We need a crop-spraying drone for the spraying contractors our dealers serve. They work small, wet or steep plots where a tractor can't go. It should carry 10 L of spray mix (10 kg), fly about ten minutes on a set of batteries with a full tank, and empty the tank in that time. From 2 m above the crop it should cover a strip at least 3.5 m wide. If a motor dies with the tank full, it must still come down level and under control. The dealers already stock and charge 22.2 V, 16 Ah lithium packs (226 × 64 × 70 mm, 2 kg each), so use those. Contractors bring their own spray tips, the standard type with a 15 mm flange.

Keep it under 25 kg at take-off, because the licence rules change there. It lands on a flat trailer, so no more than 2 m across with the blades turning and 700 mm tall. Leave at least 100 mm clear underneath for stubble, and expect landings that drift sideways. Everything gets wet with mist from pesticide and liquid feed, and the tank is rinsed out every evening. Nozzles mustn't drip when spraying stops. Refilling and changing batteries must need no tools.

We expect to sell about 100 a year at a middle price: not a toy, not a showpiece. We have sheet metal, machining, welding and printing in house, and good suppliers for coating, castings, rubber, circuit boards, motor parts and most kinds of plastic moulding. Carbon fibre we can only buy as finished parts.

## Design

**What has to be lifted, and what can go wrong**

At the 25 kg limit the weight is 25 × 9.81 = 245 N. Three cases size the machine: hover with a full tank, a full-throttle pull-up, and one dead motor. On the ground the worst case is a sideways landing on one skid.

**Lift and power**

1. **Eight rotors, not six.** With six, losing one means that the opposite rotor must stop to keep the craft level and on heading. The other four then carry a quarter of the weight each, and can't correct a tilt along the stopped arms without also swinging the heading. With eight, the remaining seven can carry shares of about 0.17, 0.19, 0.08, 0.125, 0.08, 0.19 and 0.17 round the circle. The largest is 0.188 × 245 = 46 N.

2. **18 inch propellers on a 1,300 mm motor circle.** Neighbouring motors stand 1,300 × sin 22.5° = 497 mm apart, which leaves 41 mm between 456 mm propellers. The blades sweep 1,300 + 456 = 1,756 mm. The propellers are bought in carbon, already balanced.

3. **Direct drive.** Hover takes 245 / 8 = 31 N a rotor, at about 5,200 rpm and 0.70 N m. The motor is rated at 0.83 N m and peaks at 1.5. At 7,300 rpm a rotor lifts about 60 N for 1.4 N m, so all eight lift 480 N, 1.96 times the weight. With one motor dead, the hardest-worked rotor needs 0.70 × 46 / 31 = 1.04 N m. That is above the rating, so it serves for landing, not for finishing the field. A gearbox would add mass and wear for a torque the motor already gives.

4. **Two packs in series.** At 44.4 V, 3,500 W draws about 80 A; in parallel at 22.2 V it would draw twice that. The packs hold 44.4 × 16 = 710 Wh. Ten minutes at full-tank power uses 3,500 × 0.17 = 595 Wh, or 84 %.

**Frame and feet**

5. **Fixed arms between two plates.** Folding arms would pack smaller, but the craft already fits the trailer and each hinge would add play and mass. Each arm is a 30 mm aluminium tube with a 1 mm wall, held by two split clamps 55 mm apart between 2 mm plates. At 60 N the bending stress at the outer clamp's edge is 60 × 496 / 639 mm³ = 47 MPa, and the knob's hole raises the 34 MPa there to about 102, against a yield of about 240. The outer clamp carries 60 × 555 / 55 = 605 N. A knob's dog point enters a hole in the tube and stops it turning, and a spring pin does the same at the motor.

6. **Two single legs on long skids.** They lean outward 16° to a 630 mm track. Pushed sideways at the skid, a leg's tube yields at about 240 × 912 mm³ / 422 mm = 520 N, twice the full weight. Its clamps, 34 mm apart, would then carry 520 × 460 / 34 = 7,000 N, which their 5 mm crowns aren't shown to stand; thicker clamps set farther apart must be worked out. Each leg is clamped to two 8 mm gussets under the hub.

**Keeping the liquid central, and the height low**

7. **Tank below the hub, packs above.** The tank hangs centred under the hub, so the balance fore and aft hardly moves as it drains. Four hangers carry it, each with about 11.6 kg × 9.81 × 1.96 / 4 = 56 N in a pull-up. The filling spout leans out on the left flank, clear of hub, arms and leg. Its lip is set at the 10 L level, so the tank can't be overfilled through it. A second opening in the roof is for rinsing.

8. **Three nozzles under the left, right and tail arms.** They sit 718 mm out, inside the rotors' downwash, which carries the spray down. A separate boom would add mass and something to catch on the crop. Three size 01 tips pass 3 × 0.4 = 1.2 L/min at 3 bar and empty 10 L in 8.3 minutes. The bought diaphragm pump gives 3.5 L/min at 3.5 bar, and its bypass opens at 4.5 bar. Each nozzle has a strainer with a check valve against dripping.

**Mist, current and wiring**

9. **One closed box in the middle of the hub.** It holds the distribution board and flight controller. Eight potted speed controllers sit between the arms on the lower plate, which takes their heat. Motor wires run inside the tubes and end in sealed plugs. The spray system has its own fused board, so a fault there leaves the flight electronics fed.

10. **Hoses in plain view.** Suction runs from the tank's lowest point through a flow meter, up behind the tank to the pump. Three 6 mm hoses are tied under the arms. All ends are push-in, so a hose changes in minutes.

**Making a hundred a year**

- Plates, deck and gussets: laser-cut aluminium, anodised. A new hole pattern needs no tool.
- Arms and legs: sawn tube, drilled in jigs. Skid stubs are turned, coped, welded to the skids and bonded into the legs.
- Clamp halves: laser-cut from 8 mm plate, then drilled.
- Motor bases, caps, rings and shafts: turned; bases and caps are then milled. Stators, magnets and bearings are bought.
- Tank: rotationally moulded polyethylene with a 3 mm wall. A blow mould would cost too much for 100 tanks. Threaded necks are turned from the same plastic and spin-welded on.
- Manifold and nozzle bodies: machined acetal, which stands up to most spray mixes.
- Electronics box and lid: printed nylon, because of their many cable slots.

**Putting it together**

1. Build each bell. Press it into the upper bearing with that bearing's inner ring backed, then fit the sleeve and lower bearing, so that no press force passes through the balls.
2. Build the lower plate with hangers, speed controllers, box, manifold, distribution board and flight controller.
3. Stand the clamp bolts in the top plate as pilots; add clamps, arms and the lower plate.
4. Fit gussets, pump and pump board, then nozzles and motors. Draw the motor leads through the arms and plug them in.
5. Close the box, push in the pressure hoses, hang the tank, connect its suction line and leak-test.
6. Fit legs, deck, propellers and packs. Plug in last.

For service, the distribution board lifts out through the top plate once deck, lid, leads and its screws are off.

**Check against the brief**

- 10 L, 10 kg: missed while the take-off mass below limits the fill. The spout's lip is only estimated to lie at 10.1 L; the first tank must be measured, and the spout raised if it holds less than 10.
- Ten minutes with a full tank: to be tested; by the sum above they take 84 % of the charge.
- Tank empty within ten minutes: met with size 01 tips, 8.3 minutes; smaller tips would take longer.
- Strip of 3.5 m from 2 m: to be tested; I expect about 4 m.
- Landing with one dead motor: to be tested; thrust and peak torque suffice.
- Dealers' packs: two fit, at 226 × 64 × 70 mm each. Whether they give 220 A at full throttle, and have the protection and plugs assumed here, must be asked of the dealers.
- Standard 15 mm tips: met, with a 15.25 mm seat in the cap.
- Under 25 kg: missed with a full tank, on present figures. The budget is 14 kg empty with packs, so 24 kg full, but adding up the pieces in aluminium gives about 15.3 kg and the cables add about 0.7 kg, so 26 kg full. Until it is lighter, the fill must stay below what the empty craft, once weighed, leaves of the 25 kg: about 9 kg of mix. Over 1 kg, and whatever the changes below add, must come out: carbon arm tubes, bought ready drilled, save about 0.5 kg at a higher price if a trial shows that their 1 mm wall stands the clamps' squeeze, and lighter arm clamps, hub plates and gussets, still to be worked out, must give the rest.
- 2 m across, 700 mm tall: met, 1,756 and 620 mm.
- 100 mm clear underneath: met, 131 mm at the outlet elbow.
- Sideways landings: not shown until the leg clamps are reworked, then to be tested; a leg's tube yields at about 520 N.
- Wet with chemicals: missed at the pump board, which hangs in the open with unsealed plugs. It needs a closed housing with sealed plugs; their size and the cables' way in are still to be worked out. The radio and satellite receivers, flow meter, packs and pack plugs have no stated sealing either, and need sealed types or covers. The rest is to be tested. The outlet elbow is acetal, because ammonia can attack nickelled brass if the plating wears.
- Rinsing: to be tested; the roof opening has only 74 mm between its neck and the hub, so it needs a bent lance or a hose.
- No dripping: to be tested.
- No tools for refilling or batteries: met, with a screw cap, straps and plugs.
- Middle price: not costed; parts and labour must be priced before release.

Other trade-offs: the arms don't fold. The main supply has no fuse and relies on the packs' own protection. A fuse must go in beside each pack's socket, sized to hold at full throttle and blow on a short; its rating and its place in the crowded hub are still to be worked out. There is no stop button; the pilot disarms by radio, or someone pulls a pack plug. Pulling a plug means reaching past turning blades, so a second switch on the radio cuts the throttle signals without the flight controller. The receiver has its own stop line to a gate on the distribution board, which also feeds it. The gate closes only on command, never on a lost link. Both stops share that receiver and its ground wire, which runs through the flight controller's plug; if either fails, only the pack plugs are left. The second stop therefore needs a receiver and ground wire of its own.

The model that follows still lacks the fuses, the pump board's housing, the other seals, the separate stop and stronger leg clamps, and still carries the surplus kilogram. All of these hold up its release.

design.py (build123d, millimetres) builds the pieces and their assembly, and ends with product, the parts list, where each made piece names the folder of its shop programs. Its other words: bodies: what moves as one, the first standing still; joins: how the copies of a body hold; joints: a tree, each at 0 in the pose drawn; flexible: thin and springy; cables: drawn only; order: each copy with the way it comes from, and how far; show: about six seconds of the product at work; in_place: wound, tied or threaded where it sits; carries: the load of its use; yearly: how many are made in a year; spec: the ratings, loads, sizes and flows of such a product; drives: what moves each axis; tools: tool points with their payload; balances: it walks, flies, swims or balances; tolerances: datums, sizes and fits that matter, by piece. Part 1 of 3:

FILE: design.py
"""Eight-rotor crop sprayer, 10 L, 1300 mm motor circle. The nose is at +x."""

import functools
import math

from build123d import *


UP = (Align.CENTER, Align.CENTER, Align.MIN)
DOWN = (Align.CENTER, Align.CENTER, Align.MAX)
CLEAR = {3: 3.4, 4: 4.5, 5: 5.5}  # clearance holes for metric screws
PITCH = {3: 0.5, 4: 0.7, 5: 0.8, 6: 1}
BOND = 0.04  # play of a bonded seat
PLUG_PRESS = 0.05  # of a plastic plug in its tube or socket, as fitted
G18, G14, G38 = (9.73, 0.907), (13.16, 1.337), (16.66, 1.337)  # ISO 228 pipe threads G1/8, G1/4 and G3/8: diameter, pitch

# Arms
ARMS = 8
ARM_STEP = 360 / ARMS
ARM_Z = 495  # height of the tubes' axes
ROTOR_R = 650
TUBE_D = 30
ARM_WALL = 1
ARM_FROM, ARM_TO = 85, 750
SPRAY_ARMS = (2, 4, 6)  # left, tail, right
LEAD_R, LEAD_HOLE = 738, 14  # where the motor lead enters the tube; its plug passes with the grommet out
NOZZLE_HOLE = 8  # takes the nozzle body's peg
COMPASS_R, COMPASS_L, COMPASS_ROLL = 412, 36, 30
COMPASS_HOLE = 9  # for that peg and the cable in it
CLAMP_W, CLAMP_H, CLAMP_T = 46, 20, 8  # height from the tube's axis
CLAMP_GAP = 1  # left between the halves, so that they squeeze
CLAMP_BOLT = 19  # from the tube's axis
CLAMP_TAP = (11, 6.5)  # thread depths from the split and from the back
ROOT_CLAMPS = (95, 150)
MOTOR_CLAMP = 24  # each side of the motor
MOUNT_PIN_D, MOUNT_PIN_L, MOUNT_PIN_HOLE = 3, 10, 3.1  # ISO 8752, from the outer clamp into the tube: it sets the rotor's axis upright
KNOB_R, KNOB_D, KNOB_H = 135, 36, 19
KNOB_NECK_D, KNOB_NECK_H = 16, 6
KNOB_TAP, STUD_L, STUD_TIP, DOG_D, DOG_L = 12, 20, 9.5, 4, 3  # its stud, ISO 4028 M6, stands out by STUD_TIP
PIN_HOLE = 4.2  # the dog point keeps the tube from turning or sliding

# Hub; heights are from the arms' axes
PLATE_T = 2
PLATE_APOTHEM, PLATE_CORNER = 162, 12
HUB_TOP = CLAMP_H + PLATE_T
TOP_WINDOW = (80, 130, 10, 22)  # from, to, half widths
LOW_WINDOW = (66, 92, 7, 11)
CABLE_HOLE, CABLE_HOLE_R, DECK_HOLE_R = 12, 57, 82  # with a grommet, in the lower plate and the deck
CLINCH_HOLE = 8.7  # M6 self-clinching nut
POST_R, POST_H = 106, 25
DECK_L, DECK_W = 190, 256
DECK_Z = HUB_TOP + POST_H
DECK_WINDOW = (34, 40, 42)  # length, width, x
PAD_L, PAD_W, PAD_T, PAD_HOLE = 170, 54, 5, 9
PACK_TAIL, PACK_NOSE, PACK_W, PACK_H, PACK_EDGE = -122, 104, 64, 70, 10
PACK_Y = 86
PACK_Z = DECK_Z + PLATE_T + PAD_T
BAND_W, BAND_T = 25, 1.2  # hook-and-loop strap
BANDS = (0, 56)  # where the straps lie
GNSS_X, GNSS_H, RADIO_X, RADIO_L = -50, 76, 48, 42  # the antenna stands level with the packs' tops

# Electrics in the hub
ESC_R, ESC_L, ESC_W, ESC_H, ESC_SCREW = 127, 50, 24, 18, 12
BOARD_APOTHEM, BOARD_T, BOARD_LIFT, BOARD_SCREW_R = 60, 2, 10, 47
BOARD_NOTCH_R, BOARD_NOTCH_D = 66, 18
BOARD_TOP = -CLAMP_H + BOARD_LIFT + BOARD_T
BOARD_HOLE = 3.2
AUX_HOLE, MR30_HOLE, XT60_HOLE, VH_HOLE = 2.1, 1.9, 4.5, 1.7  # plated, for wires and pins
AUX_PAD_R, AUX_PADS, SIGNAL_HEADER = 40.5, (2, 7), 33  # the holes for the pump board's supply pair, along and across the first wedge; x of the header
TERMINAL_R, TERMINAL_W, TERMINAL_H, TERMINAL_TAP = 37.5, 13, 17, 12  # M5 posts for the main leads
TERMINAL_ROWS, TERMINAL_PITCH, TERMINAL_HOLE = 5, 2.54, 1.5  # the square of pins under each
TERMINAL_RIM, TERMINAL_GAP = 0.5, 0.5  # the plus post's own copper beyond its body, and from there to the ground pour
LUG_L, LUG_W, LUG_T, LUG_BARREL = 21, 10, 1.5, 6  # from the screw to the barrel's end
MR30_R, MR30_L, MR30_W, MR30_H, MR30_POLE = 53.5, 15, 13, 6, 3.5  # three-pole socket, 30 A peak; its nose passes inside the box's wall
MR30_NOSE = 14.15  # MR30PW-FB, from its pins to the end of its nose
MR30_PINS_R = MR30_R + MR30_L / 2 - MR30_NOSE
PHASE_R, PHASE_L, PHASE_D, PHASE_DEPTH, PHASE_Z = 115, 14, 12, 6, 4.5  # round socket for a motor's three phases; its plug fits no other
PHASE_WIRE, MAIN_WIRE, AUX_WIRE, SIGNAL_WIRE = 3.4, 6.5, 3, 2.5  # over the insulation
INLET_R, INLET_L, INLET_W, INLET_H, INLET_SCREW = 153, 30, 32, 16, 9  # pack socket with 8 mm contacts
INLET_GRIP, INLET_POLE = 22, 7.5
MAIN_Z = CLAMP_H - INLET_H / 2
WIRE_CLIP_R, WIRE_CLIP_Z = 146, 13  # holds the pump board's supply pair
FC_L, FC_W, FC_H, FC_PAD_T = 50, 36, 15, 3
FC_TOP = BOARD_TOP + FC_PAD_T + FC_H
AUX_FROM, AUX_TO, AUX_W, AUX_T, AUX_DROP = 68, 157, 56, 1.6, 20  # pump board
AUX_SOCKET_X, XT60_GRIP, XT60_POLE = 79, 18, 3.6
AUX_CONTROL, AUX_METER, AUX_PUMP_X, VH_POLE = (108, 20), (116, -20), 140, 2  # its other sockets, as seen on its parts' side
XT60, XH4, XH3, VH2, PH12 = (12, 16, 8, 7), (7, 12.4, 5.8, 5), (7, 9.9, 5.8, 5), (9.4, 7.9, 7, 7), (6, 25.9, 4.5, 4.5)  # upright sockets: height, width, thickness, depth
GH3, GH4, GH5, GH6 = ((4.3, width, 4.3, 3.5) for width in (7, 8.3, 9.5, 10.8))
JST_GRIP = 3
FC_PORTS = {"ribbon": ((17, 0), PH12), "satellite": ((-18, 0), GH6), "compass": ((4, -11), GH4), "radio": ((-7, 0), GH3), "spray": ((4, 11), GH5)}  # sunk in the flight controller's top

# The splash-proof box round distribution board and flight controller
BOX_INSIDE, BOX_CORNER, BOX_WALL, BOX_TOP, BOX_PLAY = 61.5, 10, 1.6, 27, 0.3  # inside: from the middle to a flat
BOX_BOSS_R, BOX_BOSS_D, BOX_PILOT, BOX_PILOT_DEPTH, LID_SKIRT = 62, 7.5, 2.3, 10, 4
HUB_WINDOW_GAP = 1  # between the box and the top plate
COMPASS_ENTRY, DECK_ENTRY_Z = (-8, 6), BOX_TOP - 1.5  # y and z of the compass's cable at the wall; z of the deck's two cables

# Motor
MOUNT_L, MOUNT_W, MOUNT_T, MOUNT_HOLE = 58, 48, 3, 13.5
MOTOR_Z = CLAMP_H + MOUNT_T
MOTOR_D, MOTOR_SCREW_R = 52, 16
BASE_D, BASE_T, BASE_SHOULDER_D, BASE_TUBE_D, BASE_H = 48, 5, 23, 20, 29
BASE_NOTCH_R, BASE_NOTCH_W = 14, 11
BEARING_BORE, BEARING_D, BEARING_W = 8, 16, 5  # 688
SEAT_D = BEARING_D - 0.014  # the base's bore for the outer rings, at the middle of 16 N7
BEARING_TOP, LIP_D = 28, 13.5
SLEEVE_D = 15.9
STATOR_D, STATOR_Z, STATOR_H, SLOTS, POLES = 45, 9.5, 20, 24, 28
YOKE_D, TOOTH_W, COIL_D, COIL_END, AIR_GAP = 26, 2, 42, 2.5, 0.4
RING_BORE, RING_FROM, RING_TO = 49.6, 7, 36
SHAFT_PRESS, END_PLAY = 0.03, 0.2
SLEEVE_L = BEARING_TOP - 2 * BEARING_W - END_PLAY
CAP_FROM, CAP_RIM, CAP_TOP, CAP_SEAT_D, CAP_BOSS_D = 33, 37, 40, 26, 10.4
VENTS, VENT_R, VENT_D = 6, 18, 9
SHAFT_END, PILOT_D, PILOT_H = -3, 10, 6
CLIP_GROOVE, CLIP_D, CLIP_T = 6, 12, 0.7  # DIN 6799
SHIM_D, SHIM_T = 10, 0.5  # takes the thrust from the clip to the inner ring alone
CLIP_Z = -SHIM_T - CLIP_T
PROP_HUB_D, PROP_HUB_T, PROP_SCREW_R, PROP_EDGE = 30, 4.4, 9, 0.8
PROP_WASHER_D, PROP_WASHER_T = 28, 2
# Blade of the bought 18 x 7 inch carbon propeller: radius, chord, thickness, angle
BLADE = [(6, 25, 4, 0), (16, 25, 4, 1), (30, 27, 4.2, 11), (52, 36, 4.2, 20), (80, 43, 3.9, 19.5), (106, 45, 3.5, 15),
         (138, 42, 3.1, 11.5), (170, 36, 2.6, 9.5), (196, 28, 2.2, 8), (216, 19, 1.7, 7.5), (228, 10, 1.4, 7)]
BLADE_LEAD = 0.45  # share of the chord ahead of the blade's axis
PROP_ANGLES = (20, 35, 50, 10, 30, 25, 55, 0)

# Legs; lengths are along the leg, from the skid's axis
TRACK, LEG_LEAN, LEG_WALL, LEG_TOP = 630, 16, 1.5, 466
SKID_L, SKID_VENT = 452, 5
STUB_FROM, STUB_SHOULDER, STUB_TOP, STUB_SPIGOT, STUB_BORE = 5, 60, 100, 26.8, 22
LEG_CLAMPS = (426, 460)
LEG_SCREW = 4
LEG_BOLT = sum(LEG_CLAMPS) / 2
GUSSET_T, GUSSET_HEEL, GUSSET_TONGUE = 8, 16, 24
GUSSET_TAP = (8, 12)  # thread depths at the root and at the leg

# Tank; the spout's lip lies at the level of the rated 10 L, so that it takes no more
TANK_WALL, TANK_EDGE, TANK_BLEND, TANK_CORNER = 3, 14, 6, 55
# Facets inside the edge radius: height, half length, half width, distance of the corner facet
TANK_RINGS = [(366, 185, 145, 190), (338, 195, 154, 201), (308, 180, 151, 189), (276, 164, 132, 168), (236, 144, 84, 119), (198, 44, 24, 39)]
TANK_TOP, TANK_FLOOR = TANK_RINGS[0][0] + TANK_EDGE, TANK_RINGS[-1][0] - TANK_EDGE
BEAD_Y, BEAD_R, BEAD_DEPTH = 26, 16, 5  # stiffen the top
PANEL_W, PANEL_EDGE = 140, 16  # the sunk panel in nose and tail
PANEL_FLOOR = [(200, 380), (202, 336), (173, 278), (171, 240)]  # x and height
HATCH_AT, VENT_AT = (62, -100), (120, 62)  # the hatch is for rinsing
# The filling spout on the left flank, clear of hub, arms and leg: the middle of its seat, which leans outward
SPOUT_AT, SPOUT_LEAN, SPOUT_EDGE, SPOUT_SEAT = (-100, 206, 323), 35, 8, 70
SPOUT_TOP, SPOUT_END, SPOUT_ROOT, SPOUT_FALL = 356, 14, 80, 8  # inside the edge radius: height of its top, of its end face, y of its root; slope of its floor
SIEVE_D, SIEVE_L, SIEVE_RIM, SIEVE_SEAT = 42, 45, 48, 1.5  # the basket in its neck
# Spin-welded necks: thread, pitch, bore, the tank's hole, flange
FILLER, VENT = (60, 3, 44, 50, 68), (24, 2, 12, 16, 32)
NECK_H, NECK_FLANGE_T, NECK_PLAY = 19, 3, 0.2
OUTLET_D, OUTLET_H, OUTLET_BORE, OUTLET_HOLE, OUTLET_FLANGE, OUTLET_TAP = 26, 27, 9.5, 16, 34, 10
OUTLET_CORE, OUTLET_SEAT, FILTER_RISE = 11.8, 13, 35  # the suction filter's collar lies between this seat and the elbow
GASKET_T, GASKET_GAP = 2, 1.6  # free and squeezed
CAP_DEPTH = 14  # from a tank cap's mouth to its gasket's seat
FILLER_CAP_D, FILLER_CAP_H = 70, 18
HANGER_W, HANGER_T, HANGER_BEND, HANGER_LEAN = 28, 4, 5, 11
HANGER_KNEE, HANGER_TOP_END, HANGER_FOOT_END = 146, 169, 191  # radii
HANGER_BOLT_R, HANGER_BOLT_Y, TANK_SCREW_R = 161, 7, 181
RIVET_NUT_D, RIVET_NUT_HEAD, RIVET_NUT_THREAD = 7, 1, (-7.5, -17)
NUT_SEAT_D, NUT_SEAT_HOLE = 32, 12  # a welded disc doubles the wall under each nut
HANGER_H = ARM_Z - HUB_TOP - (TANK_TOP + NECK_FLANGE_T + RIVET_NUT_HEAD)

# Liquid path; heights are from the arms' axes
MANIFOLD_W, MANIFOLD_H, MANIFOLD_SCREW, MANIFOLD_BORE = 36, 20, 10, 5
PORT_CORE, PORT_TAP, PORT_DEPTH = 8.8, 8, 10  # a G1/8 port
PORT_Z = -HUB_TOP - MANIFOLD_H / 2
PUMP_Z, PUMP_HEAD, PUMP_CASE, PUMP_END = -64, -160, -108, -45  # its axis; ends of head and motor
PUMP_OUTLET = (-108, 35, -57)
PUMP_MOTOR_D, SADDLE_W, SADDLE_SCREW, SADDLE_WALL = 42, 60, 25.5, 5  # the clamp round its motor
SADDLE_TAP = (11, 8)  # thread depths for the cap and for the arm's bolts
SADDLE_GUIDE, SADDLE_GUIDE_MOUTH = 8, 10  # the tail arm's hose runs through it
HOSE_D, HOSE_TIES = 6, (250, 400, 550)  # the hoses are tied under the arms
TIE_SPOTS, TIE_OFFSET = (0.24, 0.48, 0.76), 6.5  # the meter's cable along the suction hose
METER_X, METER_L, METER_D, METER_SLOPE = -113, 52, 34, 18
NOZZLE_R = 718
HOLDER_T, HOLDER_D, HOLDER_BOTTOM = 20, 38, -36
HOLDER_EAR, HOLDER_EAR_H, HOLDER_SLIT, HOLDER_SCREW = 27, 14, 1.5, 22
HOLDER_W, HOLDER_BORE, SPIGOT_SCREW = 22, 14, -28  # a screw through the boss holds the body's spigot, with the port toward the hub
PEG_TOP, SPIGOT_TOP, SPIGOT_D = -13, -17, 13.9
BODY_NECK_D, BODY_FLATS, BODY_PORT, BODY_BORE = 24, 19, -45, 6.5
BODY_TOP, BODY_D, BODY_BOTTOM, BODY_THREAD_END, BODY_END = -54, 28, -72, -94, -104
BODY_NOSE_D, BODY_RELIEF, STRAINER_BORE, STRAINER_DEPTH = 14.6, 2.5, 10, 32
FLANGE_D, STRAINER_FLANGE, TIP_FLANGE, SEAL_BORE = 15, 1.5, 2, 10.5  # standard tips and strainers with a 15 mm flange, under a G3/8 cap
STRAINER_TOP = BODY_END - GASKET_GAP
TIP_SEAT = STRAINER_TOP - STRAINER_FLANGE - GASKET_GAP - TIP_FLANGE
NOZZLE_CAP_D, NOZZLE_CAP_TOP, NOZZLE_CAP_END, NOZZLE_CAP_TAP, NOZZLE_CAP_CORE = 21, -73, -114, 24, 15.25
TIP_D, TIP_FLATS, TIP_END, TIP_HOLE = 12.4, 10, -127, 12.7  # ISO 8169: the round shoulder under the flange passes the cap
FITTING_TOP, FITTING_STOP = 19, 2  # push-in fitting G1/8: collar and tube stop, over its seat
# Push-in elbows: tube, thread, its length, across flats, body, height of the tube's axis, reach, tube stop
ELBOW_8 = (8, G18[0], 6, 13, 15, 15, 23.5, 5)
ELBOW_10 = (10, G14[0], 7, 16, 18, 16.5, 27, 6)
OUTLET_Z = TANK_FLOOR - OUTLET_H

# Places
HUB = Pos(0, 0, ARM_Z)
FLIP = Rot(180, 0, 0)
ARM = [HUB * Rot(0, 0, k * ARM_STEP) for k in range(ARMS)]
WEDGE = [arm * Rot(0, 0, ARM_STEP / 2) for arm in ARM]  # between two arms
MOTOR = [arm * Pos(ROTOR_R, 0, MOTOR_Z) for arm in ARM]
ROTOR = [motor * Rot(0, 0, angle - k * ARM_STEP) for k, (motor, angle) in enumerate(zip(MOTOR, PROP_ANGLES))]
NOZZLE = [ARM[k] * Pos(NOZZLE_R, 0, 0) for k in SPRAY_ARMS]
SIDE = [Rot(0, 0, 0), Rot(0, 0, 180)]  # right, left
LEG = [side * Pos(0, -TRACK / 2, TUBE_D / 2) * Rot(-LEG_LEAN, 0, 0) for side in SIDE]
HANGER_WEDGES, PACK_WEDGES = (0, 3, 4, 7), (3, 4)
METER_WAY = Vector(-1, 0, 0).rotate(Axis.Y, METER_SLOPE)
METER_KNEE = Vector(-45, 0, OUTLET_Z - ELBOW_10[5])
METER_AT = METER_KNEE + METER_WAY * ((METER_X - METER_KNEE.X) / METER_WAY.X)
ELBOW_TURN = 135  # the manifold's elbow looks at the pump's outlet
COMPASS_PEG = Pos(COMPASS_R, 0, 0) * Rot(90 - COMPASS_ROLL, 0, 0)  # in the nose arm's frame; z runs out along the peg
NOZZLE_PORT = Pos(-BODY_FLATS / 2, 0, BODY_PORT) * Rot(0, -90, 0)
SPOUT = Pos(*SPOUT_AT) * Rot(-SPOUT_LEAN, 0, 0)


def half_section(points):
    """The sketch that a turned piece is revolved from: (radius, height) round its outline."""
    with BuildSketch(Plane.XZ, mode=Mode.PRIVATE) as sketch:
        with BuildLine():
            Polyline(points, close=True)
        make_face()
    return sketch.sketch


def ring(outside, bore, height):
    with BuildPart() as part:
        with BuildSketch():
            Circle(outside / 2)
            Circle(bore / 2, mode=Mode.SUBTRACT)
        extrude(amount=height)
    return part.part


def drilled(d, depth):
    """A blind hole down from z = 0 with its drill's point."""
    return half_section([(0, 0), (d / 2, 0), (d / 2, -depth), (0, -depth - 0.3 * d)])


@functools.cache
def tapped(d, thread, depth):
    """A blind tapped hole down from z = 0: the thread at its major diameter, then the tap drill."""
    core = d - PITCH[d]
    with BuildPart(mode=Mode.PRIVATE) as hole:
        revolve(drilled(core, depth), Axis.Z)
        Cylinder(d / 2, thread, align=DOWN)
    return hole.part


@functools.cache
def pipe_port():
    """A blind G1/8 port down from z = 0."""
    with BuildPart(mode=Mode.PRIVATE) as hole:
        revolve(drilled(PORT_CORE, PORT_DEPTH), Axis.Z)
        Cylinder(G18[0] / 2, PORT_TAP, align=DOWN)
    return hole.part


def upright(at, size, turn=0):
    """The place of a socket that stands at that point and opens upward."""
    return Pos(*at) * Rot(0, 0, turn) * Rot(0, -90, 0) * Pos(size[0] / 2, 0, -size[2] / 2)


# ---------------------------------------------------------------- hub

def hub_blank(window):
    """The outline, bolt holes and wedge windows that both centre plates share."""
    near, far, narrow, wide = window
    with BuildSketch(mode=Mode.PRIVATE) as pane:
        Polygon((near, -narrow), (far, -wide), (far, wide), (near, narrow), align=None)
        fillet(pane.vertices(), 5)
    with BuildSketch(mode=Mode.PRIVATE) as blank:
        RegularPolygon(PLATE_APOTHEM, ARMS, major_radius=False, rotation=ARM_STEP / 2)
        fillet(blank.vertices(), PLATE_CORNER)
        with PolarLocations(0, ARMS):
            with Locations([(r, side * CLAMP_BOLT) for r in ROOT_CLAMPS for side in (-1, 1)]):
                Circle(CLEAR[3] / 2, mode=Mode.SUBTRACT)
        with PolarLocations(0, ARMS, ARM_STEP / 2):
            add(pane.sketch, mode=Mode.SUBTRACT)
    return blank.sketch


def in_wedges(wedges):
    return Locations([Rot(0, 0, (k + 0.5) * ARM_STEP) for k in wedges])


def box_outline(grow=0):
    """The inside of the electronics box in plan, grown by that much all round."""
    with BuildSketch(mode=Mode.PRIVATE) as face:
        RegularPolygon(BOX_INSIDE + grow, ARMS, major_radius=False)
        fillet(face.vertices(), BOX_CORNER + grow)
    return face.sketch


def make_lower_plate():
    blank = hub_blank(LOW_WINDOW)
    with BuildPart() as plate:
        with BuildSketch():
            add(blank)
            with Locations((CABLE_HOLE_R, 0)):
                Circle(CABLE_HOLE / 2, mode=Mode.SUBTRACT)
            with in_wedges(range(ARMS)):
                with Locations((ESC_R - ESC_SCREW, 0), (ESC_R + ESC_SCREW, 0)):
                    Circle(CLEAR[3] / 2, mode=Mode.SUBTRACT)
            with in_wedges(HANGER_WEDGES):
                with Locations((HANGER_BOLT_R, -HANGER_BOLT_Y), (HANGER_BOLT_R, HANGER_BOLT_Y)):
                    Circle(CLEAR[4] / 2, mode=Mode.SUBTRACT)
            with PolarLocations(BOARD_SCREW_R, 4, 45):
                Circle(CLEAR[3] / 2, mode=Mode.SUBTRACT)
            with Locations((MANIFOLD_SCREW, MANIFOLD_SCREW), (-MANIFOLD_SCREW, -MANIFOLD_SCREW)):
                Circle(CLEAR[3] / 2, mode=Mode.SUBTRACT)
        extrude(amount=PLATE_T)
    return plate.part


def make_top_plate():
    blank, window = hub_blank(TOP_WINDOW), box_outline(BOX_WALL + HUB_WINDOW_GAP)
    with BuildPart() as plate:
        with BuildSketch():
            add(blank)
            add(window, mode=Mode.SUBTRACT)  # the distribution board lifts out through it
            with PolarLocations(KNOB_R, ARMS):
                Circle(CLINCH_HOLE / 2, mode=Mode.SUBTRACT)
            with PolarLocations(POST_R, 4, 45):
                Circle(CLEAR[4] / 2, mode=Mode.SUBTRACT)
            with in_wedges(PACK_WEDGES):
                with Locations((INLET_R - INLET_SCREW, 0), (INLET_R, 0)):
                    Circle(CLEAR[3] / 2, mode=Mode.SUBTRACT)
        extrude(amount=PLATE_T)
    return plate.part


def make_battery_deck():
    length, width, x = DECK_WINDOW
    with BuildPart() as deck:
        with BuildSketch():
            RectangleRounded(DECK_L, DECK_W, 30)
            with Locations((0, -PACK_Y), (0, PACK_Y)):
                with Locations([(band, side * (PACK_W / 2 + 1)) for band in BANDS for side in (-1, 1)]):
                    SlotOverall(BAND_W + 5, 3, mode=Mode.SUBTRACT)  # for the straps
                with GridLocations(2 * x, 0, 2, 1):
                    RectangleRounded(length, width, 6, mode=Mode.SUBTRACT)
            with GridLocations(2 * x, PACK_Y - 20, 2, 2):
                RectangleRounded(2 * length, width / 2 + 4, 6, mode=Mode.SUBTRACT)
            with PolarLocations(POST_R, 4, 45):
                Circle(CLEAR[4] / 2, mode=Mode.SUBTRACT)
            with Locations((GNSS_X, 0)):
                Circle(CLEAR[4] / 2, mode=Mode.SUBTRACT)
            with PolarLocations(DECK_HOLE_R, 2):
                Circle(CABLE_HOLE / 2, mode=Mode.SUBTRACT)
        extrude(amount=PLATE_T)
    return deck.part


# Cables lie in slots that open to the box's rim: the way out, the cable's height, width and thickness. Tongues of the lid close the deep slots
DEEP_ENTRIES = [*((Rot(0, 0, (k + 0.5) * ARM_STEP), MAIN_Z, MAIN_WIRE, MAIN_WIRE) for k in PACK_WEDGES), (Rot(0, 0, ARM_STEP / 2) * Pos(0, sum(AUX_PADS) / 2), WIRE_CLIP_Z, 2 * AUX_WIRE + 0.4, AUX_WIRE),
                (Pos(0, COMPASS_ENTRY[0]), COMPASS_ENTRY[1], SIGNAL_WIRE + 1, SIGNAL_WIRE)]
RIM_ENTRIES = [(Rot(0, 0, turn), DECK_ENTRY_Z, SIGNAL_WIRE, SIGNAL_WIRE) for turn in (0, 180)]
OUTWARD = (Align.MIN, Align.CENTER, Align.MIN)


def make_electronics_box():
    """In the hub's frame."""
    outside, inside = box_outline(BOX_WALL), box_outline()
    with BuildPart() as box:
        extrude(Pos(0, 0, -CLAMP_H) * outside, amount=CLAMP_H + BOX_TOP)
        extrude(Pos(0, 0, BOX_WALL - CLAMP_H) * inside, amount=CLAMP_H + BOX_TOP, mode=Mode.SUBTRACT)
        with Locations((0, 0, BOX_TOP)):
            with PolarLocations(BOX_BOSS_R, 4, 45):
                Cylinder(BOX_BOSS_D / 2, CLAMP_H + BOX_TOP, align=DOWN)
                Cylinder(BOX_PILOT / 2, BOX_PILOT_DEPTH, align=DOWN, mode=Mode.SUBTRACT)
        with Locations((0, 0, -CLAMP_H)):
            with PolarLocations(BOARD_SCREW_R, 4, 45):
                Cylinder(3 + BOX_PLAY, BOX_WALL, align=UP, mode=Mode.SUBTRACT)  # the board's spacers locate it
            with Locations((MANIFOLD_SCREW, MANIFOLD_SCREW), (-MANIFOLD_SCREW, -MANIFOLD_SCREW)):
                Cylinder(CLEAR[3] / 2, BOX_WALL, align=UP, mode=Mode.SUBTRACT)
            with Locations((CABLE_HOLE_R, 0)):
                Cylinder(CABLE_HOLE / 2 + 2 + BOX_PLAY, BOX_WALL, align=UP, mode=Mode.SUBTRACT)  # round the grommet; the box drains and breathes here
        with PolarLocations(BOX_INSIDE, ARMS, ARM_STEP / 2):
            with Locations((0, 0, BOARD_TOP + MR30_H / 2)):
                Box(4 * BOX_WALL, MR30_W + 2 * BOX_PLAY, MR30_H - 1 + 2 * BOX_PLAY, mode=Mode.SUBTRACT)  # a supply plug fills each
        for place, z, width, thickness in DEEP_ENTRIES + RIM_ENTRIES:
            with Locations(place * Pos(BOARD_SCREW_R, 0, z - thickness / 2 - BOX_PLAY)):
                Box(BOX_INSIDE, width + 2 * BOX_PLAY, BOX_TOP, align=OUTWARD, mode=Mode.SUBTRACT)
    return box.part


def make_box_lid():
    """In the hub's frame. Its skirt sheds water past the rim, on to the top plate."""
    skirt, room, wall = box_outline(2 * BOX_WALL + BOX_PLAY), box_outline(BOX_WALL + BOX_PLAY), box_outline(BOX_WALL) - box_outline()
    with BuildPart() as lid:
        extrude(Pos(0, 0, BOX_TOP - LID_SKIRT) * skirt, amount=LID_SKIRT + BOX_WALL)
        chamfer(lid.faces().sort_by(Axis.Z)[-1].edges(), 0.6)
        extrude(Pos(0, 0, BOX_TOP) * room, amount=-LID_SKIRT, mode=Mode.SUBTRACT)
        for place, z, width, thickness in DEEP_ENTRIES:
            with BuildSketch(Plane.XY.offset(z + thickness / 2 + BOX_PLAY)):
                with Locations(place * Pos(BOX_INSIDE, 0)):
                    Rectangle(BOX_CORNER * 2, width)
                add(wall, mode=Mode.INTERSECT)
            extrude(amount=BOX_TOP - z - thickness / 2 - BOX_PLAY)
        for place, _, width, _ in RIM_ENTRIES:
            with Locations(place * Pos(BOARD_SCREW_R, 0, BOX_TOP - LID_SKIRT)):
                Box(BOX_INSIDE, width + 2 * BOX_PLAY, LID_SKIRT, align=OUTWARD, mode=Mode.SUBTRACT)
        with Locations((0, 0, BOX_TOP)):
            with PolarLocations(BOX_BOSS_R, 4, 45):
                Cylinder(CLEAR[3] / 2, BOX_WALL, align=UP, mode=Mode.SUBTRACT)
    return lid.part


def clamp_outline(bore=TUBE_D):
    with BuildSketch(mode=Mode.PRIVATE) as face:
        with Locations((0, CLAMP_GAP / 2)):
            Rectangle(CLAMP_W, CLAMP_H - CLAMP_GAP / 2, align=(Align.CENTER, Align.MIN))
        fillet(face.vertices(), 1)
        Circle(bore / 2, mode=Mode.SUBTRACT)
        with Locations((0, CLAMP_GAP / 2)):
            Trapezoid(TUBE_D + 1.2, 1.2, 45, align=(Align.CENTER, Align.MIN), mode=Mode.SUBTRACT)  # lead-in for the tube
    return face.sketch


def make_clamp_half(threaded=False, screw=3):
    """The tube runs along z."""
    with BuildPart() as clamp:
        extrude(clamp_outline(), amount=CLAMP_T)
        with Locations([Plane((side * CLAMP_BOLT, CLAMP_GAP / 2, CLAMP_T / 2), z_dir=(0, -1, 0)) for side in (-1, 1)]):
            Hole((screw - PITCH[screw] if threaded else CLEAR[screw]) / 2, CLAMP_H)
            if threaded:
                Hole(1.5, CLAMP_TAP[0])
                with Locations((0, 0, CLAMP_GAP / 2 - CLAMP_H)):
                    Hole(1.5, CLAMP_TAP[1])  # for the motor plate
        if threaded:
            with Locations(Plane((0, CLAMP_H, CLAMP_T / 2), z_dir=(0, 1, 0))):
                Hole(MOUNT_PIN_D / 2, CLAMP_H)
    return clamp.part


def make_tapped_clamp_half():
    return make_clamp_half(threaded=True)


def make_leg_clamp_half():
    return make_clamp_half(screw=LEG_SCREW)


# Holes through one wall of an arm: a place on its axis with z toward that wall, and the diameter
ARM_HOLES = [(Pos(KNOB_R, 0, 0), PIN_HOLE), (Pos(ROTOR_R + MOTOR_CLAMP, 0, 0), MOUNT_PIN_HOLE), (Pos(LEAD_R, 0, 0), LEAD_HOLE)]
SPRAY_ARM_HOLES = [*ARM_HOLES, (Pos(NOZZLE_R, 0, 0) * FLIP, NOZZLE_HOLE)]
NOSE_ARM_HOLES = [*ARM_HOLES, (COMPASS_PEG, COMPASS_HOLE)]


def make_arm_tube(holes=ARM_HOLES):
    with BuildPart() as tube:
        with BuildSketch(Plane.YZ.offset(ARM_FROM)):
            Circle(TUBE_D / 2)
            Circle(TUBE_D / 2 - ARM_WALL, mode=Mode.SUBTRACT)
        extrude(amount=ARM_TO - ARM_FROM)
        for place, d in holes:
            with Locations(place):
                Cylinder(d / 2, TUBE_D, align=UP, mode=Mode.SUBTRACT)
    return tube.part


def make_spray_arm_tube():
    return make_arm_tube(SPRAY_ARM_HOLES)


def make_nose_arm_tube():
    return make_arm_tube(NOSE_ARM_HOLES)


# From the collar, which seats on z = 0, up
KNOB_OUTLINE = [(KNOB_NECK_D / 2, 0), (KNOB_NECK_D / 2, KNOB_NECK_H), (KNOB_D / 2 - 1, KNOB_NECK_H + 2), (KNOB_D / 2, KNOB_NECK_H + 3), (KNOB_D / 2, KNOB_H - 2), (KNOB_D / 2 - 2, KNOB_H)]


def make_lock_knob():
    with BuildPart() as knob:
        revolve(half_section([(0, 0), *KNOB_OUTLINE, (0, KNOB_H)]), Axis.Z)
        Hole((6 - PITCH[6]) / 2)  # a key reaches the stud through it
        Hole(3, KNOB_TAP)
    return knob.part


def make_battery_pad():
    post = POST_R * math.cos(math.radians(45))
    with BuildPart() as pad:
        with BuildSketch():
            RectangleRounded(PAD_L, PAD_W, 8)
            with GridLocations(2 * post, 2 * (PACK_Y - post), 2, 2):
                Circle(PAD_HOLE / 2, mode=Mode.SUBTRACT)  # over the deck's screws, either way round
        extrude(amount=PAD_T)
    return pad.part


def make_controller_pad():
    with BuildPart() as pad:
        with BuildSketch():
            RectangleRounded(FC_L - 4, FC_W - 4, 4)
        extrude(amount=FC_PAD_T)
    return pad.part


def make_distribution_board():
    with BuildPart() as board:
        with BuildSketch():
            RegularPolygon(BOARD_APOTHEM, ARMS, major_radius=False)
            with PolarLocations(BOARD_NOTCH_R, ARMS):
                Circle(BOARD_NOTCH_D / 2, mode=Mode.SUBTRACT)  # for the box's bosses and the pump board's cable
            with PolarLocations(BOARD_SCREW_R, 4, 45):
                Circle(BOARD_HOLE / 2, mode=Mode.SUBTRACT)
            with in_wedges([0]):
                with Locations([(AUX_PAD_R, across) for across in AUX_PADS]):
                    Circle(AUX_HOLE / 2, mode=Mode.SUBTRACT)
            with in_wedges(range(ARMS)):
                with Locations([(MR30_PINS_R, n * MR30_POLE) for n in (-1, 0, 1)]):
                    Circle(MR30_HOLE / 2, mode=Mode.SUBTRACT)
            with in_wedges(PACK_WEDGES), Locations((TERMINAL_R, 0)):
                with GridLocations(TERMINAL_PITCH, TERMINAL_PITCH, TERMINAL_ROWS, TERMINAL_ROWS):
                    Circle(TERMINAL_HOLE / 2, mode=Mode.SUBTRACT)
        extrude(amount=BOARD_T)
    return board.part


def make_pump_board():
    with BuildPart() as board:
        with BuildSketch():
            with Locations(((AUX_FROM + AUX_TO) / 2, 0)):
                RectangleRounded(AUX_TO - AUX_FROM, AUX_W, 3)
            with Locations([(r, side * CLAMP_BOLT) for r in ROOT_CLAMPS for side in (-1, 1)]):
                Circle(BOARD_HOLE / 2, mode=Mode.SUBTRACT)
            for x, pole, d in ((AUX_SOCKET_X, XT60_POLE, XT60_HOLE), (AUX_PUMP_X, VH_POLE, VH_HOLE)):
                with Locations((x, -pole), (x, pole)):
                    Circle(d / 2, mode=Mode.SUBTRACT)
        extrude(amount=AUX_T)
    return board.part


# ---------------------------------------------------------------- motor and propeller

def make_motor_plate():
    with BuildPart() as plate:
        with BuildSketch():
            RectangleRounded(MOUNT_L, MOUNT_W, 5)
            Circle(MOUNT_HOLE / 2, mode=Mode.SUBTRACT)  # clears the E-clip; its rim keeps the lower bearing in
            with GridLocations(2 * MOTOR_CLAMP, 2 * CLAMP_BOLT, 2, 2):
                Circle(CLEAR[3] / 2, mode=Mode.SUBTRACT)
            with PolarLocations(MOTOR_SCREW_R, 4, 45):
                Circle(CLEAR[3] / 2, mode=Mode.SUBTRACT)
        extrude(amount=MOUNT_T)
    return plate.part


BASE_OUTLINE = [(BASE_TUBE_D / 2 - 0.5, BASE_H), (BASE_TUBE_D / 2, BASE_H - 0.5), (BASE_TUBE_D / 2, STATOR_Z), (BASE_SHOULDER_D / 2, STATOR_Z),
                (BASE_SHOULDER_D / 2, BASE_T), (BASE_D / 2 - 0.5, BASE_T), (BASE_D / 2, BASE_T - 0.5), (BASE_D / 2, 0)]
BASE_BORE = [(SEAT_D / 2 + 0.4, 0), (SEAT_D / 2, 0.4), (SEAT_D / 2, BEARING_TOP), (LIP_D / 2, BEARING_TOP), (LIP_D / 2, BASE_H)]


def make_motor_base():
    with BuildPart() as base:
        revolve(half_section(BASE_OUTLINE + BASE_BORE), Axis.Z)
        with BuildSketch():
            with PolarLocations(BASE_NOTCH_R + BASE_D / 4, 4):
                SlotOverall(BASE_D / 2, BASE_NOTCH_W)  # cooling air, and the lead
        extrude(amount=BASE_T, mode=Mode.SUBTRACT)
        with PolarLocations(MOTOR_SCREW_R, 4, 45):
            Hole(1.5)
    return base.part


def make_bearing_sleeve():
    return ring(SLEEVE_D, LIP_D, SLEEVE_L)


def make_stator_core():
    with BuildPart() as core:
        with BuildSketch(Plane.XY.offset(STATOR_Z)):
            Circle(STATOR_D / 2)
            Circle(COIL_D / 2 + 0.3, mode=Mode.SUBTRACT)
            with PolarLocations(STATOR_D / 2, SLOTS, 180 / SLOTS):
                Rectangle(4, 1.4, mode=Mode.SUBTRACT)  # slot openings between the teeth's tips
            with PolarLocations(STATOR_D / 4, SLOTS):
                Rectangle(STATOR_D / 2 - 1, TOOTH_W)
            Circle(YOKE_D / 2)
            Circle((BASE_TUBE_D + BOND) / 2, mode=Mode.SUBTRACT)
        extrude(amount=STATOR_H)
    return core.part


def make_stator_winding():
    with BuildPart() as winding:
        with Locations((0, 0, STATOR_Z + STATOR_H / 2)):
            Cylinder(COIL_D / 2, STATOR_H + 2 * COIL_END)
            Cylinder(YOKE_D / 2 + 0.2, STATOR_H + 2 * COIL_END, mode=Mode.SUBTRACT)
            with PolarLocations(STATOR_D / 3, SLOTS):
                Box(STATOR_D / 3, TOOTH_W, STATOR_H, mode=Mode.SUBTRACT)
        with Locations((0, 0, STATOR_Z + STATOR_H + COIL_END)):
            with PolarLocations(STATOR_D / 3, SLOTS, 180 / SLOTS):
                Box(STATOR_D / 3, 0.8, 2 * COIL_END, mode=Mode.SUBTRACT)  # between the coils' ends
    return winding.part


def make_magnet_set():
    inside = STATOR_D / 2 + AIR_GAP
    with BuildPart() as magnets:
        with BuildSketch(Plane.XY.offset(STATOR_Z)):
            Circle((RING_BORE - BOND) / 2)
            Circle(inside, mode=Mode.SUBTRACT)
            with PolarLocations(inside, POLES):
                Rectangle(2.8, 1, mode=Mode.SUBTRACT)  # between the poles
        extrude(amount=STATOR_H)
    return magnets.part


RING_INSIDE = [(RING_BORE / 2 + 0.3, RING_TO), (RING_BORE / 2, RING_TO - 0.3), (RING_BORE / 2, RING_FROM)]


def make_rotor_ring():
    with BuildPart() as part:
        revolve(half_section([*RING_INSIDE, (MOTOR_D / 2, RING_FROM), (MOTOR_D / 2, RING_TO)]), Axis.Z)
    return part.part


CAP_SPIGOT = (RING_BORE - BOND) / 2
CAP_UNDERSIDE = [(CAP_BOSS_D / 2, BEARING_TOP), (CAP_BOSS_D / 2, CAP_FROM), (CAP_SPIGOT - 0.5, CAP_FROM), (CAP_SPIGOT, CAP_FROM + 0.5), (CAP_SPIGOT, RING_TO), (MOTOR_D / 2, RING_TO), (MOTOR_D / 2, CAP_RIM)]


def make_bell_cap():
    with BuildPart() as cap:
        revolve(half_section([*CAP_UNDERSIDE, (CAP_SEAT_D / 2, CAP_TOP), (BEARING_BORE / 2 + 0.4, CAP_TOP), (BEARING_BORE / 2, CAP_TOP - 0.4), (BEARING_BORE / 2, BEARING_TOP)]), Axis.Z)
        with PolarLocations(VENT_R, VENTS, 30):
            Cylinder(VENT_D / 2, CAP_TOP, align=UP, mode=Mode.SUBTRACT)
        with PolarLocations(PROP_SCREW_R, 2):
            Cylinder(1.5, CAP_TOP, align=UP, mode=Mode.SUBTRACT)
    return cap.part


SHAFT_OUTLINE = [(BEARING_BORE / 2 - 0.5, SHAFT_END), (BEARING_BORE / 2, SHAFT_END + 0.5), (BEARING_BORE / 2, BEARING_TOP), ((BEARING_BORE + SHAFT_PRESS) / 2, BEARING_TOP + 0.5),
                 ((BEARING_BORE + SHAFT_PRESS) / 2, CAP_TOP), (PILOT_D / 2 - 0.03, CAP_TOP), (PILOT_D / 2 - 0.03, CAP_TOP + PILOT_H - 0.5), (PILOT_D / 2 - 0.53, CAP_TOP + PILOT_H)]
CLIP_SLOT = CLIP_T + 0.1


def make_motor_shaft():
    with BuildPart() as shaft:
        revolve(half_section([(0, SHAFT_END), *SHAFT_OUTLINE, (0, CAP_TOP + PILOT_H)]), Axis.Z)
        revolve(half_section([(CLIP_GROOVE / 2, CLIP_Z + CLIP_SLOT), (PILOT_D, CLIP_Z + CLIP_SLOT), (PILOT_D, CLIP_Z), (CLIP_GROOVE / 2, CLIP_Z)]), Axis.Z, mode=Mode.SUBTRACT)
    return shaft.part


def blade_edges(row, hand):
    """Leading and trailing edge of a blade's section, as (y, z). hand: 1 turns anticlockwise from above."""
    _, chord, _, angle = row
    way = Vector(hand * math.cos(math.radians(angle)), math.sin(math.radians(angle)))
    return [(p.X, p.Y + PROP_HUB_T / 2) for p in (way * chord * BLADE_LEAD, way * chord * (BLADE_LEAD - 1))]


@functools.cache
def propeller_blank(hand):
    """Hub and both blades."""
    sections = []
    for row in BLADE:
        radius, _, thickness, angle = row
        (y0, z0), (y1, z1) = blade_edges(row, hand)
        camber = min(angle, 6) / 6 * 0.3 * thickness
        shape = [(0, 0), (0.1, 0.66), (0.35, 1), (0.7, 0.7), (1, 0)]  # along the chord, share of the thickness
        skins = [[(y0 + (y1 - y0) * s, z0 + (z1 - z0) * s + camber * f + side * (PROP_EDGE + (thickness - PROP_EDGE) * f) / 2) for s, f in shape] for side in (1, -1)]
        with BuildSketch(Plane.YZ.offset(radius), mode=Mode.PRIVATE) as section:
            with BuildLine():
                for skin in skins:
                    Spline(skin)
                Line(skins[0][0], skins[1][0])
                Line(skins[0][-1], skins[1][-1])
            make_face()
        sections.append(section.sketch)
    with BuildPart(mode=Mode.PRIVATE) as blade:
        loft(sections)
    with BuildPart(mode=Mode.PRIVATE) as blank:
        Cylinder(PROP_HUB_D / 2, PROP_HUB_T, align=UP)
        with PolarLocations(0, 2):
            add(blade.part)
    return blank.part


def propeller(hand):
    blank = propeller_blank(hand)
    with BuildPart() as prop:
        add(blank)
        Hole(PILOT_D / 2, 20)
        with PolarLocations(PROP_SCREW_R, 2):
            Hole(CLEAR[3] / 2, 20)
    return prop.part


def make_propeller_ccw():
    return propeller(1)


def make_propeller_cw():
    return propeller(-1)


def make_propeller_washer():
    with BuildPart() as washer:
        with BuildSketch():
            Circle(PROP_WASHER_D / 2)
            Circle(PILOT_D / 2 + 0.15, mode=Mode.SUBTRACT)
            with PolarLocations(PROP_SCREW_R, 2):
                Circle(CLEAR[3] / 2, mode=Mode.SUBTRACT)
        extrude(amount=PROP_WASHER_T)
    return washer.part


# ---------------------------------------------------------------- legs

def on_gusset(along, inboard):
    """A point of the leg as (radius, height over the lower plate's underside)."""
    p = (LEG[0] * Pos(0, inboard, along)).position
    return -p.Y, p.Z - ARM_Z + HUB_TOP


def make_leg_gusset():
    """x is the radius from the hub's middle, y the height. Its tongue lies between the leg's clamps."""
    foot, bolt, root = LEG_CLAMPS[0] - CLAMP_T, LEG_BOLT, ROOT_CLAMPS[0] - CLAMP_T
    r, z = on_gusset(LEG_TOP, CLAMP_H)
    knee = (r + z * math.tan(math.radians(LEG_LEAN)), 0)
    tongue = [on_gusset(bolt + GUSSET_TONGUE / 2, CLAMP_H), on_gusset(bolt + GUSSET_TONGUE / 2, -CLAMP_T), on_gusset(bolt - GUSSET_TONGUE / 2, -CLAMP_T), on_gusset(bolt - GUSSET_TONGUE / 2, CLAMP_H)]
    with BuildPart() as gusset:
        with BuildSketch() as face:
            Polygon((root, 0), (root, -GUSSET_HEEL), on_gusset(foot, CLAMP_H + GUSSET_HEEL + 4), on_gusset(foot, CLAMP_H), *tongue[::-1], knee, align=None)
            fillet(face.vertices().sort_by(Axis.X)[-2:], 6)
            with BuildSketch(mode=Mode.SUBTRACT) as window:
                Polygon((ROOT_CLAMPS[0] + 5, -8), (ROOT_CLAMPS[0] + 5, -14), (ROOT_CLAMPS[1] - 4, -48), (ROOT_CLAMPS[1] - 7, -8), align=None)
                fillet(window.vertices(), 3)
        extrude(amount=GUSSET_T)
        with Locations(on_gusset(bolt, 0)):
            Hole(CLEAR[4] / 2)
        with Locations([Plane((r, 0, GUSSET_T / 2), z_dir=(0, 1, 0)) for r in ROOT_CLAMPS]):
            add(tapped(3, GUSSET_TAP[0], GUSSET_TAP[0] + 3), mode=Mode.SUBTRACT)
        out = Vector(1, 0, 0).rotate(Axis.Z, LEG_LEAN)
        with Locations([Plane((*on_gusset(s, CLAMP_H), GUSSET_T / 2), z_dir=out) for s in LEG_CLAMPS]):
            add(tapped(LEG_SCREW, GUSSET_TAP[1], GUSSET_TAP[1] + 3), mode=Mode.SUBTRACT)
    return gusset.part


def make_leg_tube():
    with BuildPart() as leg:
        with BuildSketch(Plane.XY.offset(STUB_SHOULDER)):
            Circle(TUBE_D / 2)
            Circle(TUBE_D / 2 - LEG_WALL, mode=Mode.SUBTRACT)
        extrude(amount=LEG_TOP - STUB_SHOULDER)
        with Locations(Plane.YZ.shift_origin((0, 0, LEG_BOLT))):
            Hole(CLEAR[4] / 2, TUBE_D)
    return leg.part


STUB_OUTLINE = [(STUB_SPIGOT / 2 - 0.8, STUB_TOP), (STUB_SPIGOT / 2, STUB_TOP - 0.8), (STUB_SPIGOT / 2, STUB_SHOULDER), (TUBE_D / 2, STUB_SHOULDER)]


def make_skid_stub():
    with BuildPart() as stub:
        revolve(half_section([*STUB_OUTLINE, (TUBE_D / 2, STUB_FROM), (STUB_BORE / 2, STUB_FROM), (STUB_BORE / 2, STUB_TOP)]), Axis.Z)
        Cylinder(TUBE_D / 2, 2 * TUBE_D, rotation=(0, 90, 0), mode=Mode.SUBTRACT)  # coped to the skid
    return stub.part


def make_skid():
    with BuildPart() as skid:
        with BuildSketch(Plane.YZ):
            Circle(TUBE_D / 2)
            Circle(TUBE_D / 2 - LEG_WALL, mode=Mode.SUBTRACT)
        extrude(amount=SKID_L / 2, both=True)
        Cylinder(SKID_VENT / 2, TUBE_D, align=UP, mode=Mode.SUBTRACT)  # vents the weld
    return skid.part


# ---------------------------------------------------------------- tank

def tank_ring(z, length, width, corner):
    c, s = math.cos(math.radians(TANK_CORNER)), math.sin(math.radians(TANK_CORNER))
    points = [(length, (corner - length * c) / s), ((corner - width * s) / c, width)]
    points += [(-x, y) for x, y in points[::-1]]
    points += [(x, -y) for x, y in points[::-1]]
    return [Vector(x, y, z) for x, y in points]


TANK_PORTS = [(SPOUT, FILLER[3]), (Pos(*HATCH_AT, TANK_TOP), FILLER[3]), (Pos(*VENT_AT, TANK_TOP), VENT[3]), (Pos(0, 0, TANK_FLOOR) * FLIP, OUTLET_HOLE)]  # place, hole
TANK_NUTS = [(WEDGE[k] * Pos(TANK_SCREW_R, 0, TANK_TOP - ARM_Z)) for k in HANGER_WEDGES]
TANK_HOLES = TANK_PORTS + [(place, NUT_SEAT_HOLE) for place in TANK_NUTS]


def spout_outline():
    """The spout seen along x, inside its edge radius, as (y, height)."""
    lip = (SPOUT * Pos(0, SPOUT_SEAT / 2, -SPOUT_EDGE)).position
    back = lip.Y - (SPOUT_TOP - lip.Z) / math.tan(math.radians(SPOUT_LEAN))
    chin = lip.Z - SPOUT_END
    return [(SPOUT_ROOT, SPOUT_TOP), (SPOUT_ROOT, chin - (lip.Y - SPOUT_ROOT) * math.tan(math.radians(SPOUT_FALL))), (lip.Y, chin), (lip.Y, lip.Z), (back, SPOUT_TOP)]


def rounded_prism(plane, outline, width, radius):
    with BuildPart(mode=Mode.PRIVATE) as prism:
        with BuildSketch(plane):
            Polygon(*outline, align=None)
        extrude(amount=width / 2, both=True)
        offset(amount=radius, kind=Kind.ARC)
    return prism.part


def tank_panel(inset):
    """What the sunk panel takes from the nose."""
    with BuildPart(mode=Mode.PRIVATE) as panel:
        with BuildSketch(Plane.XZ) as side:
            (_, top), (_, bottom), far = PANEL_FLOOR[0], PANEL_FLOOR[-1], 2 * TANK_RINGS[0][1]
            Polygon(*[(x - inset, z) for x, z in PANEL_FLOOR], (far, bottom), (far, top), align=None)
            fillet(side.vertices().sort_by(Axis.Y)[2:4], TANK_EDGE)
        extrude(amount=PANEL_W / 2 + PANEL_EDGE + inset, both=True)
        sides = panel.faces().filter_by(Plane.XZ)
        fillet([e for e in sides.edges() if e.center().X < PANEL_FLOOR[1][0] + 1], PANEL_EDGE + inset)
    return panel.part


@functools.cache
def tank_body(inset=0):
    """The tank as a solid; set in by the wall, it is the room inside."""
    rings = [tank_ring(*row) for row in TANK_RINGS]
    facets = [Face(Wire.make_polygon(points)) for points in (rings[0], rings[-1])]
    facets += [Face(Wire.make_polygon([a[k - 1], a[k], b[k], b[k - 1]])) for a, b in zip(rings, rings[1:]) for k in range(len(a))]
    spout, panel = rounded_prism(Plane.YZ.offset(SPOUT_AT[0]), spout_outline(), SPOUT_SEAT, SPOUT_EDGE - inset), tank_panel(inset)
    with BuildPart(mode=Mode.PRIVATE) as body:
        add(Solid(Shell(facets)).fix().clean())
        offset(amount=TANK_EDGE - inset, kind=Kind.ARC)
        add(spout)
        fillet(body.edges(Select.NEW), TANK_BLEND + inset)
        with PolarLocations(0, 2):
            add(panel, mode=Mode.SUBTRACT)
        fillet(body.edges(Select.NEW), TANK_BLEND - inset)
        with Locations([(0, side * BEAD_Y, TANK_TOP + BEAD_R - BEAD_DEPTH) for side in (-1, 1)]):
            Cylinder(BEAD_R + inset, 3 * TANK_RINGS[0][1], rotation=(0, 90, 0), mode=Mode.SUBTRACT)
    return body.part


def make_tank():
    outside, room = tank_body(), tank_body(TANK_WALL)
    with BuildPart() as tank:
        add(outside)
        add(room, mode=Mode.SUBTRACT)
        for place, d in TANK_HOLES:
            with Locations(place):
                Hole(d / 2, 2 * TANK_WALL)
    return tank.part


def weld_end(hole, flange):
    """Spigot and flange of a spin-welded fitting; the flange lies on z = 0."""
    spigot = (hole - NECK_PLAY) / 2
    return [(spigot - 0.5, -TANK_WALL), (spigot, 0.5 - TANK_WALL), (spigot, 0), (flange / 2, 0), (flange / 2, NECK_FLANGE_T)]

def neck_relief(size):
    """The thread's run-out: radius, and height of its upper edge."""
    thread, pitch = size[:2]
    return thread / 2 - 0.7 * pitch, NECK_FLANGE_T + 1.5 * pitch


def neck(size, seat=None):
    thread, _, bore, hole, flange = size
    core, relief = neck_relief(size)
    with BuildPart() as part:
        revolve(half_section([*weld_end(hole, flange), (core, NECK_FLANGE_T), (core, relief), (thread / 2, relief), (thread / 2, NECK_H - 1), (thread / 2 - 1, NECK_H),
                              (bore / 2, NECK_H), (bore / 2, -TANK_WALL)]), Axis.Z)
        if seat:
            with Locations((0, 0, NECK_H)):
                Hole(seat / 2, SIEVE_SEAT)
    return part.part


def make_filler_neck():
    return neck(FILLER, SIEVE_RIM)


def make_vent_neck():
    return neck(VENT)


OUTLET_OUTLINE = [(OUTLET_D / 2 - 1, OUTLET_H), (OUTLET_D / 2, OUTLET_H - 1), (OUTLET_D / 2, NECK_FLANGE_T)]


def make_outlet_boss():
    with BuildPart() as boss:
        revolve(half_section([*weld_end(OUTLET_HOLE, OUTLET_FLANGE), *OUTLET_OUTLINE[::-1], (OUTLET_BORE / 2, OUTLET_H), (OUTLET_BORE / 2, -TANK_WALL)]), Axis.Z)
        with Locations((0, 0, OUTLET_H)):
            Hole(OUTLET_CORE / 2, OUTLET_SEAT)
            Hole(G14[0] / 2, OUTLET_TAP)
    return boss.part


def make_nut_seat():
    with BuildPart() as seat:
        revolve(half_section([*weld_end(NUT_SEAT_HOLE, NUT_SEAT_D), (RIVET_NUT_D / 2, NECK_FLANGE_T), (RIVET_NUT_D / 2, -TANK_WALL)]), Axis.Z)
    return seat.part


def hanger_line():
    """The middle of the hanger's thickness: top end, both knees, foot end, as (radius, height)."""
    top, low = -HANGER_T / 2, HANGER_T / 2 - HANGER_H
    return [(HANGER_TOP_END, top), (HANGER_KNEE, top), (HANGER_KNEE + (top - low) * math.tan(math.radians(HANGER_LEAN)), low), (HANGER_FOOT_END, low)]


def make_tank_hanger():
    with BuildPart() as hanger:
        with BuildSketch(Plane.XZ):
            with BuildLine():
                FilletPolyline(hanger_line(), radius=HANGER_BEND + HANGER_T / 2)
            trace(line_width=HANGER_T)
        extrude(amount=HANGER_W / 2, both=True)
        fillet([e for e in hanger.edges().filter_by(Axis.Z) if e.center().X > HANGER_TOP_END - 0.1], 3)
        with Locations((HANGER_BOLT_R, -HANGER_BOLT_Y), (HANGER_BOLT_R, HANGER_BOLT_Y)):
            Hole(CLEAR[4] / 2, 2 * HANGER_T)
        with Locations((TANK_SCREW_R, 0, -HANGER_H)):
            Hole(CLEAR[5] / 2, 2 * HANGER_T)
    return hanger.part


def cap_bore(thread, pitch):
    """The inside of a tank cap from its mouth at z = 0 to the gasket's seat; the thread's run-out keeps the gasket."""
    relief = CAP_DEPTH - 1.5 * pitch
    return [(thread / 2, 0), (thread / 2, relief), (thread / 2 + 0.2, relief), (thread / 2 + 0.2, CAP_DEPTH)]


FILLER_CAP_OUTLINE = [(FILLER_CAP_D / 2 - 2, FILLER_CAP_H), (FILLER_CAP_D / 2, FILLER_CAP_H - 2), (FILLER_CAP_D / 2, 0)]


def make_filler_cap():
    with BuildPart() as cap:
        revolve(half_section([*cap_bore(*FILLER[:2]), (0, CAP_DEPTH), (0, FILLER_CAP_H), *FILLER_CAP_OUTLINE]), Axis.Z)
    return cap.part


def make_filler_gasket():
    return ring(FILLER[0], FILLER[2], GASKET_T)


def make_vent_gasket():
    return ring(VENT[0], VENT[2], GASKET_T)


# ---------------------------------------------------------------- manifold and nozzles

MANIFOLD_PORTS = [Rot(0, 0, k * ARM_STEP) * Pos(MANIFOLD_W / 2, 0, -MANIFOLD_H / 2) * Rot(0, 90, 0) for k in SPRAY_ARMS]
MANIFOLD_INLET, MANIFOLD_TAP = (9, 14), (10, 13)  # depth of thread and of bore: its inlet, its screws


def make_manifold():
    """Its top lies on z = 0."""
    with BuildPart() as block:
        Box(MANIFOLD_W, MANIFOLD_W, MANIFOLD_H, align=DOWN)
        fillet(block.edges().filter_by(Axis.Z), 3)
        with Locations(Plane((0, 0, -MANIFOLD_H), z_dir=(0, 0, -1))):
            Hole(G18[0] / 2, MANIFOLD_INLET[0])
            Hole(PORT_CORE / 2, MANIFOLD_INLET[1])
        with Locations(MANIFOLD_PORTS):
            add(pipe_port(), mode=Mode.SUBTRACT)
            Cylinder(MANIFOLD_BORE / 2, MANIFOLD_W / 2 - 2, align=DOWN, mode=Mode.SUBTRACT)
        with Locations((MANIFOLD_SCREW, MANIFOLD_SCREW), (-MANIFOLD_SCREW, -MANIFOLD_SCREW)):
            add(tapped(3, *MANIFOLD_TAP), mode=Mode.SUBTRACT)
    return block.part


def saddle_outline():
    top = -HUB_TOP - PUMP_Z
    with BuildSketch(mode=Mode.PRIVATE) as face:
        half = [(SADDLE_W / 2, CLAMP_GAP / 2), (SADDLE_W / 2, SADDLE_TAP[0] + 6), (CLAMP_W / 2, top)]
        Polygon(*half, *[(-x, y) for x, y in half[::-1]], align=None)
        fillet(face.vertices(), 1)
        Circle(PUMP_MOTOR_D / 2, mode=Mode.SUBTRACT)
    return face.sketch


# Where its screws enter: across, height, way in, thread depth
SADDLE_HOLES = [(side * x, y, way, depth) for side in (-1, 1) for x, y, way, depth in ((SADDLE_SCREW, CLAMP_GAP / 2, 1, SADDLE_TAP[0]), (CLAMP_BOLT, -HUB_TOP - PUMP_Z, -1, SADDLE_TAP[1]))]


def make_pump_saddle():
    """The pump's motor runs along z."""
    with BuildPart() as saddle:
        extrude(saddle_outline(), amount=CLAMP_T)
        for x, y, way, depth in SADDLE_HOLES:
            with Locations(Plane((x, y, CLAMP_T / 2), z_dir=(0, -way, 0))):
                add(tapped(3, depth, depth + 3), mode=Mode.SUBTRACT)
        with Locations([Plane((0, PORT_Z - PUMP_Z, z), z_dir=(0, 0, way)) for z, way in ((0, -1), (CLAMP_T, 1))]):
            CounterSinkHole(SADDLE_GUIDE / 2, SADDLE_GUIDE_MOUTH / 2, CLAMP_T, 90)
    return saddle.part


def saddle_cap_outline():
    with BuildSketch(mode=Mode.PRIVATE) as face:
        with Locations((0, CLAMP_GAP / 2)):
            Rectangle(SADDLE_W, CLAMP_H - CLAMP_GAP / 2, align=(Align.CENTER, Align.MIN))
            fillet(face.vertices(), 1)
        Circle(PUMP_MOTOR_D / 2 + SADDLE_WALL)
        Circle(PUMP_MOTOR_D / 2, mode=Mode.SUBTRACT)
        split(bisect_by=Plane.XZ.offset(-CLAMP_GAP / 2), keep=Keep.BOTTOM)
    return face.sketch


def make_saddle_cap():
    with BuildPart() as cap:
        extrude(saddle_cap_outline(), amount=CLAMP_T)
        with Locations([Plane((side * SADDLE_SCREW, 0, CLAMP_T / 2), z_dir=(0, 1, 0)) for side in (-1, 1)]):
            Hole(CLEAR[3] / 2, CLAMP_H + 1)
    return cap.part


def holder_outline():
    with BuildSketch(mode=Mode.PRIVATE) as face:
        Circle(HOLDER_D / 2)
        Rectangle(HOLDER_W, -HOLDER_BOTTOM, align=(Align.CENTER, Align.MAX))
        Rectangle(HOLDER_EAR, HOLDER_EAR_H, align=(Align.MIN, Align.CENTER))
        fillet([v for v in face.vertices() if abs(math.hypot(v.X, v.Y) - HOLDER_D / 2) < 0.01], 4.5)
    return face.sketch
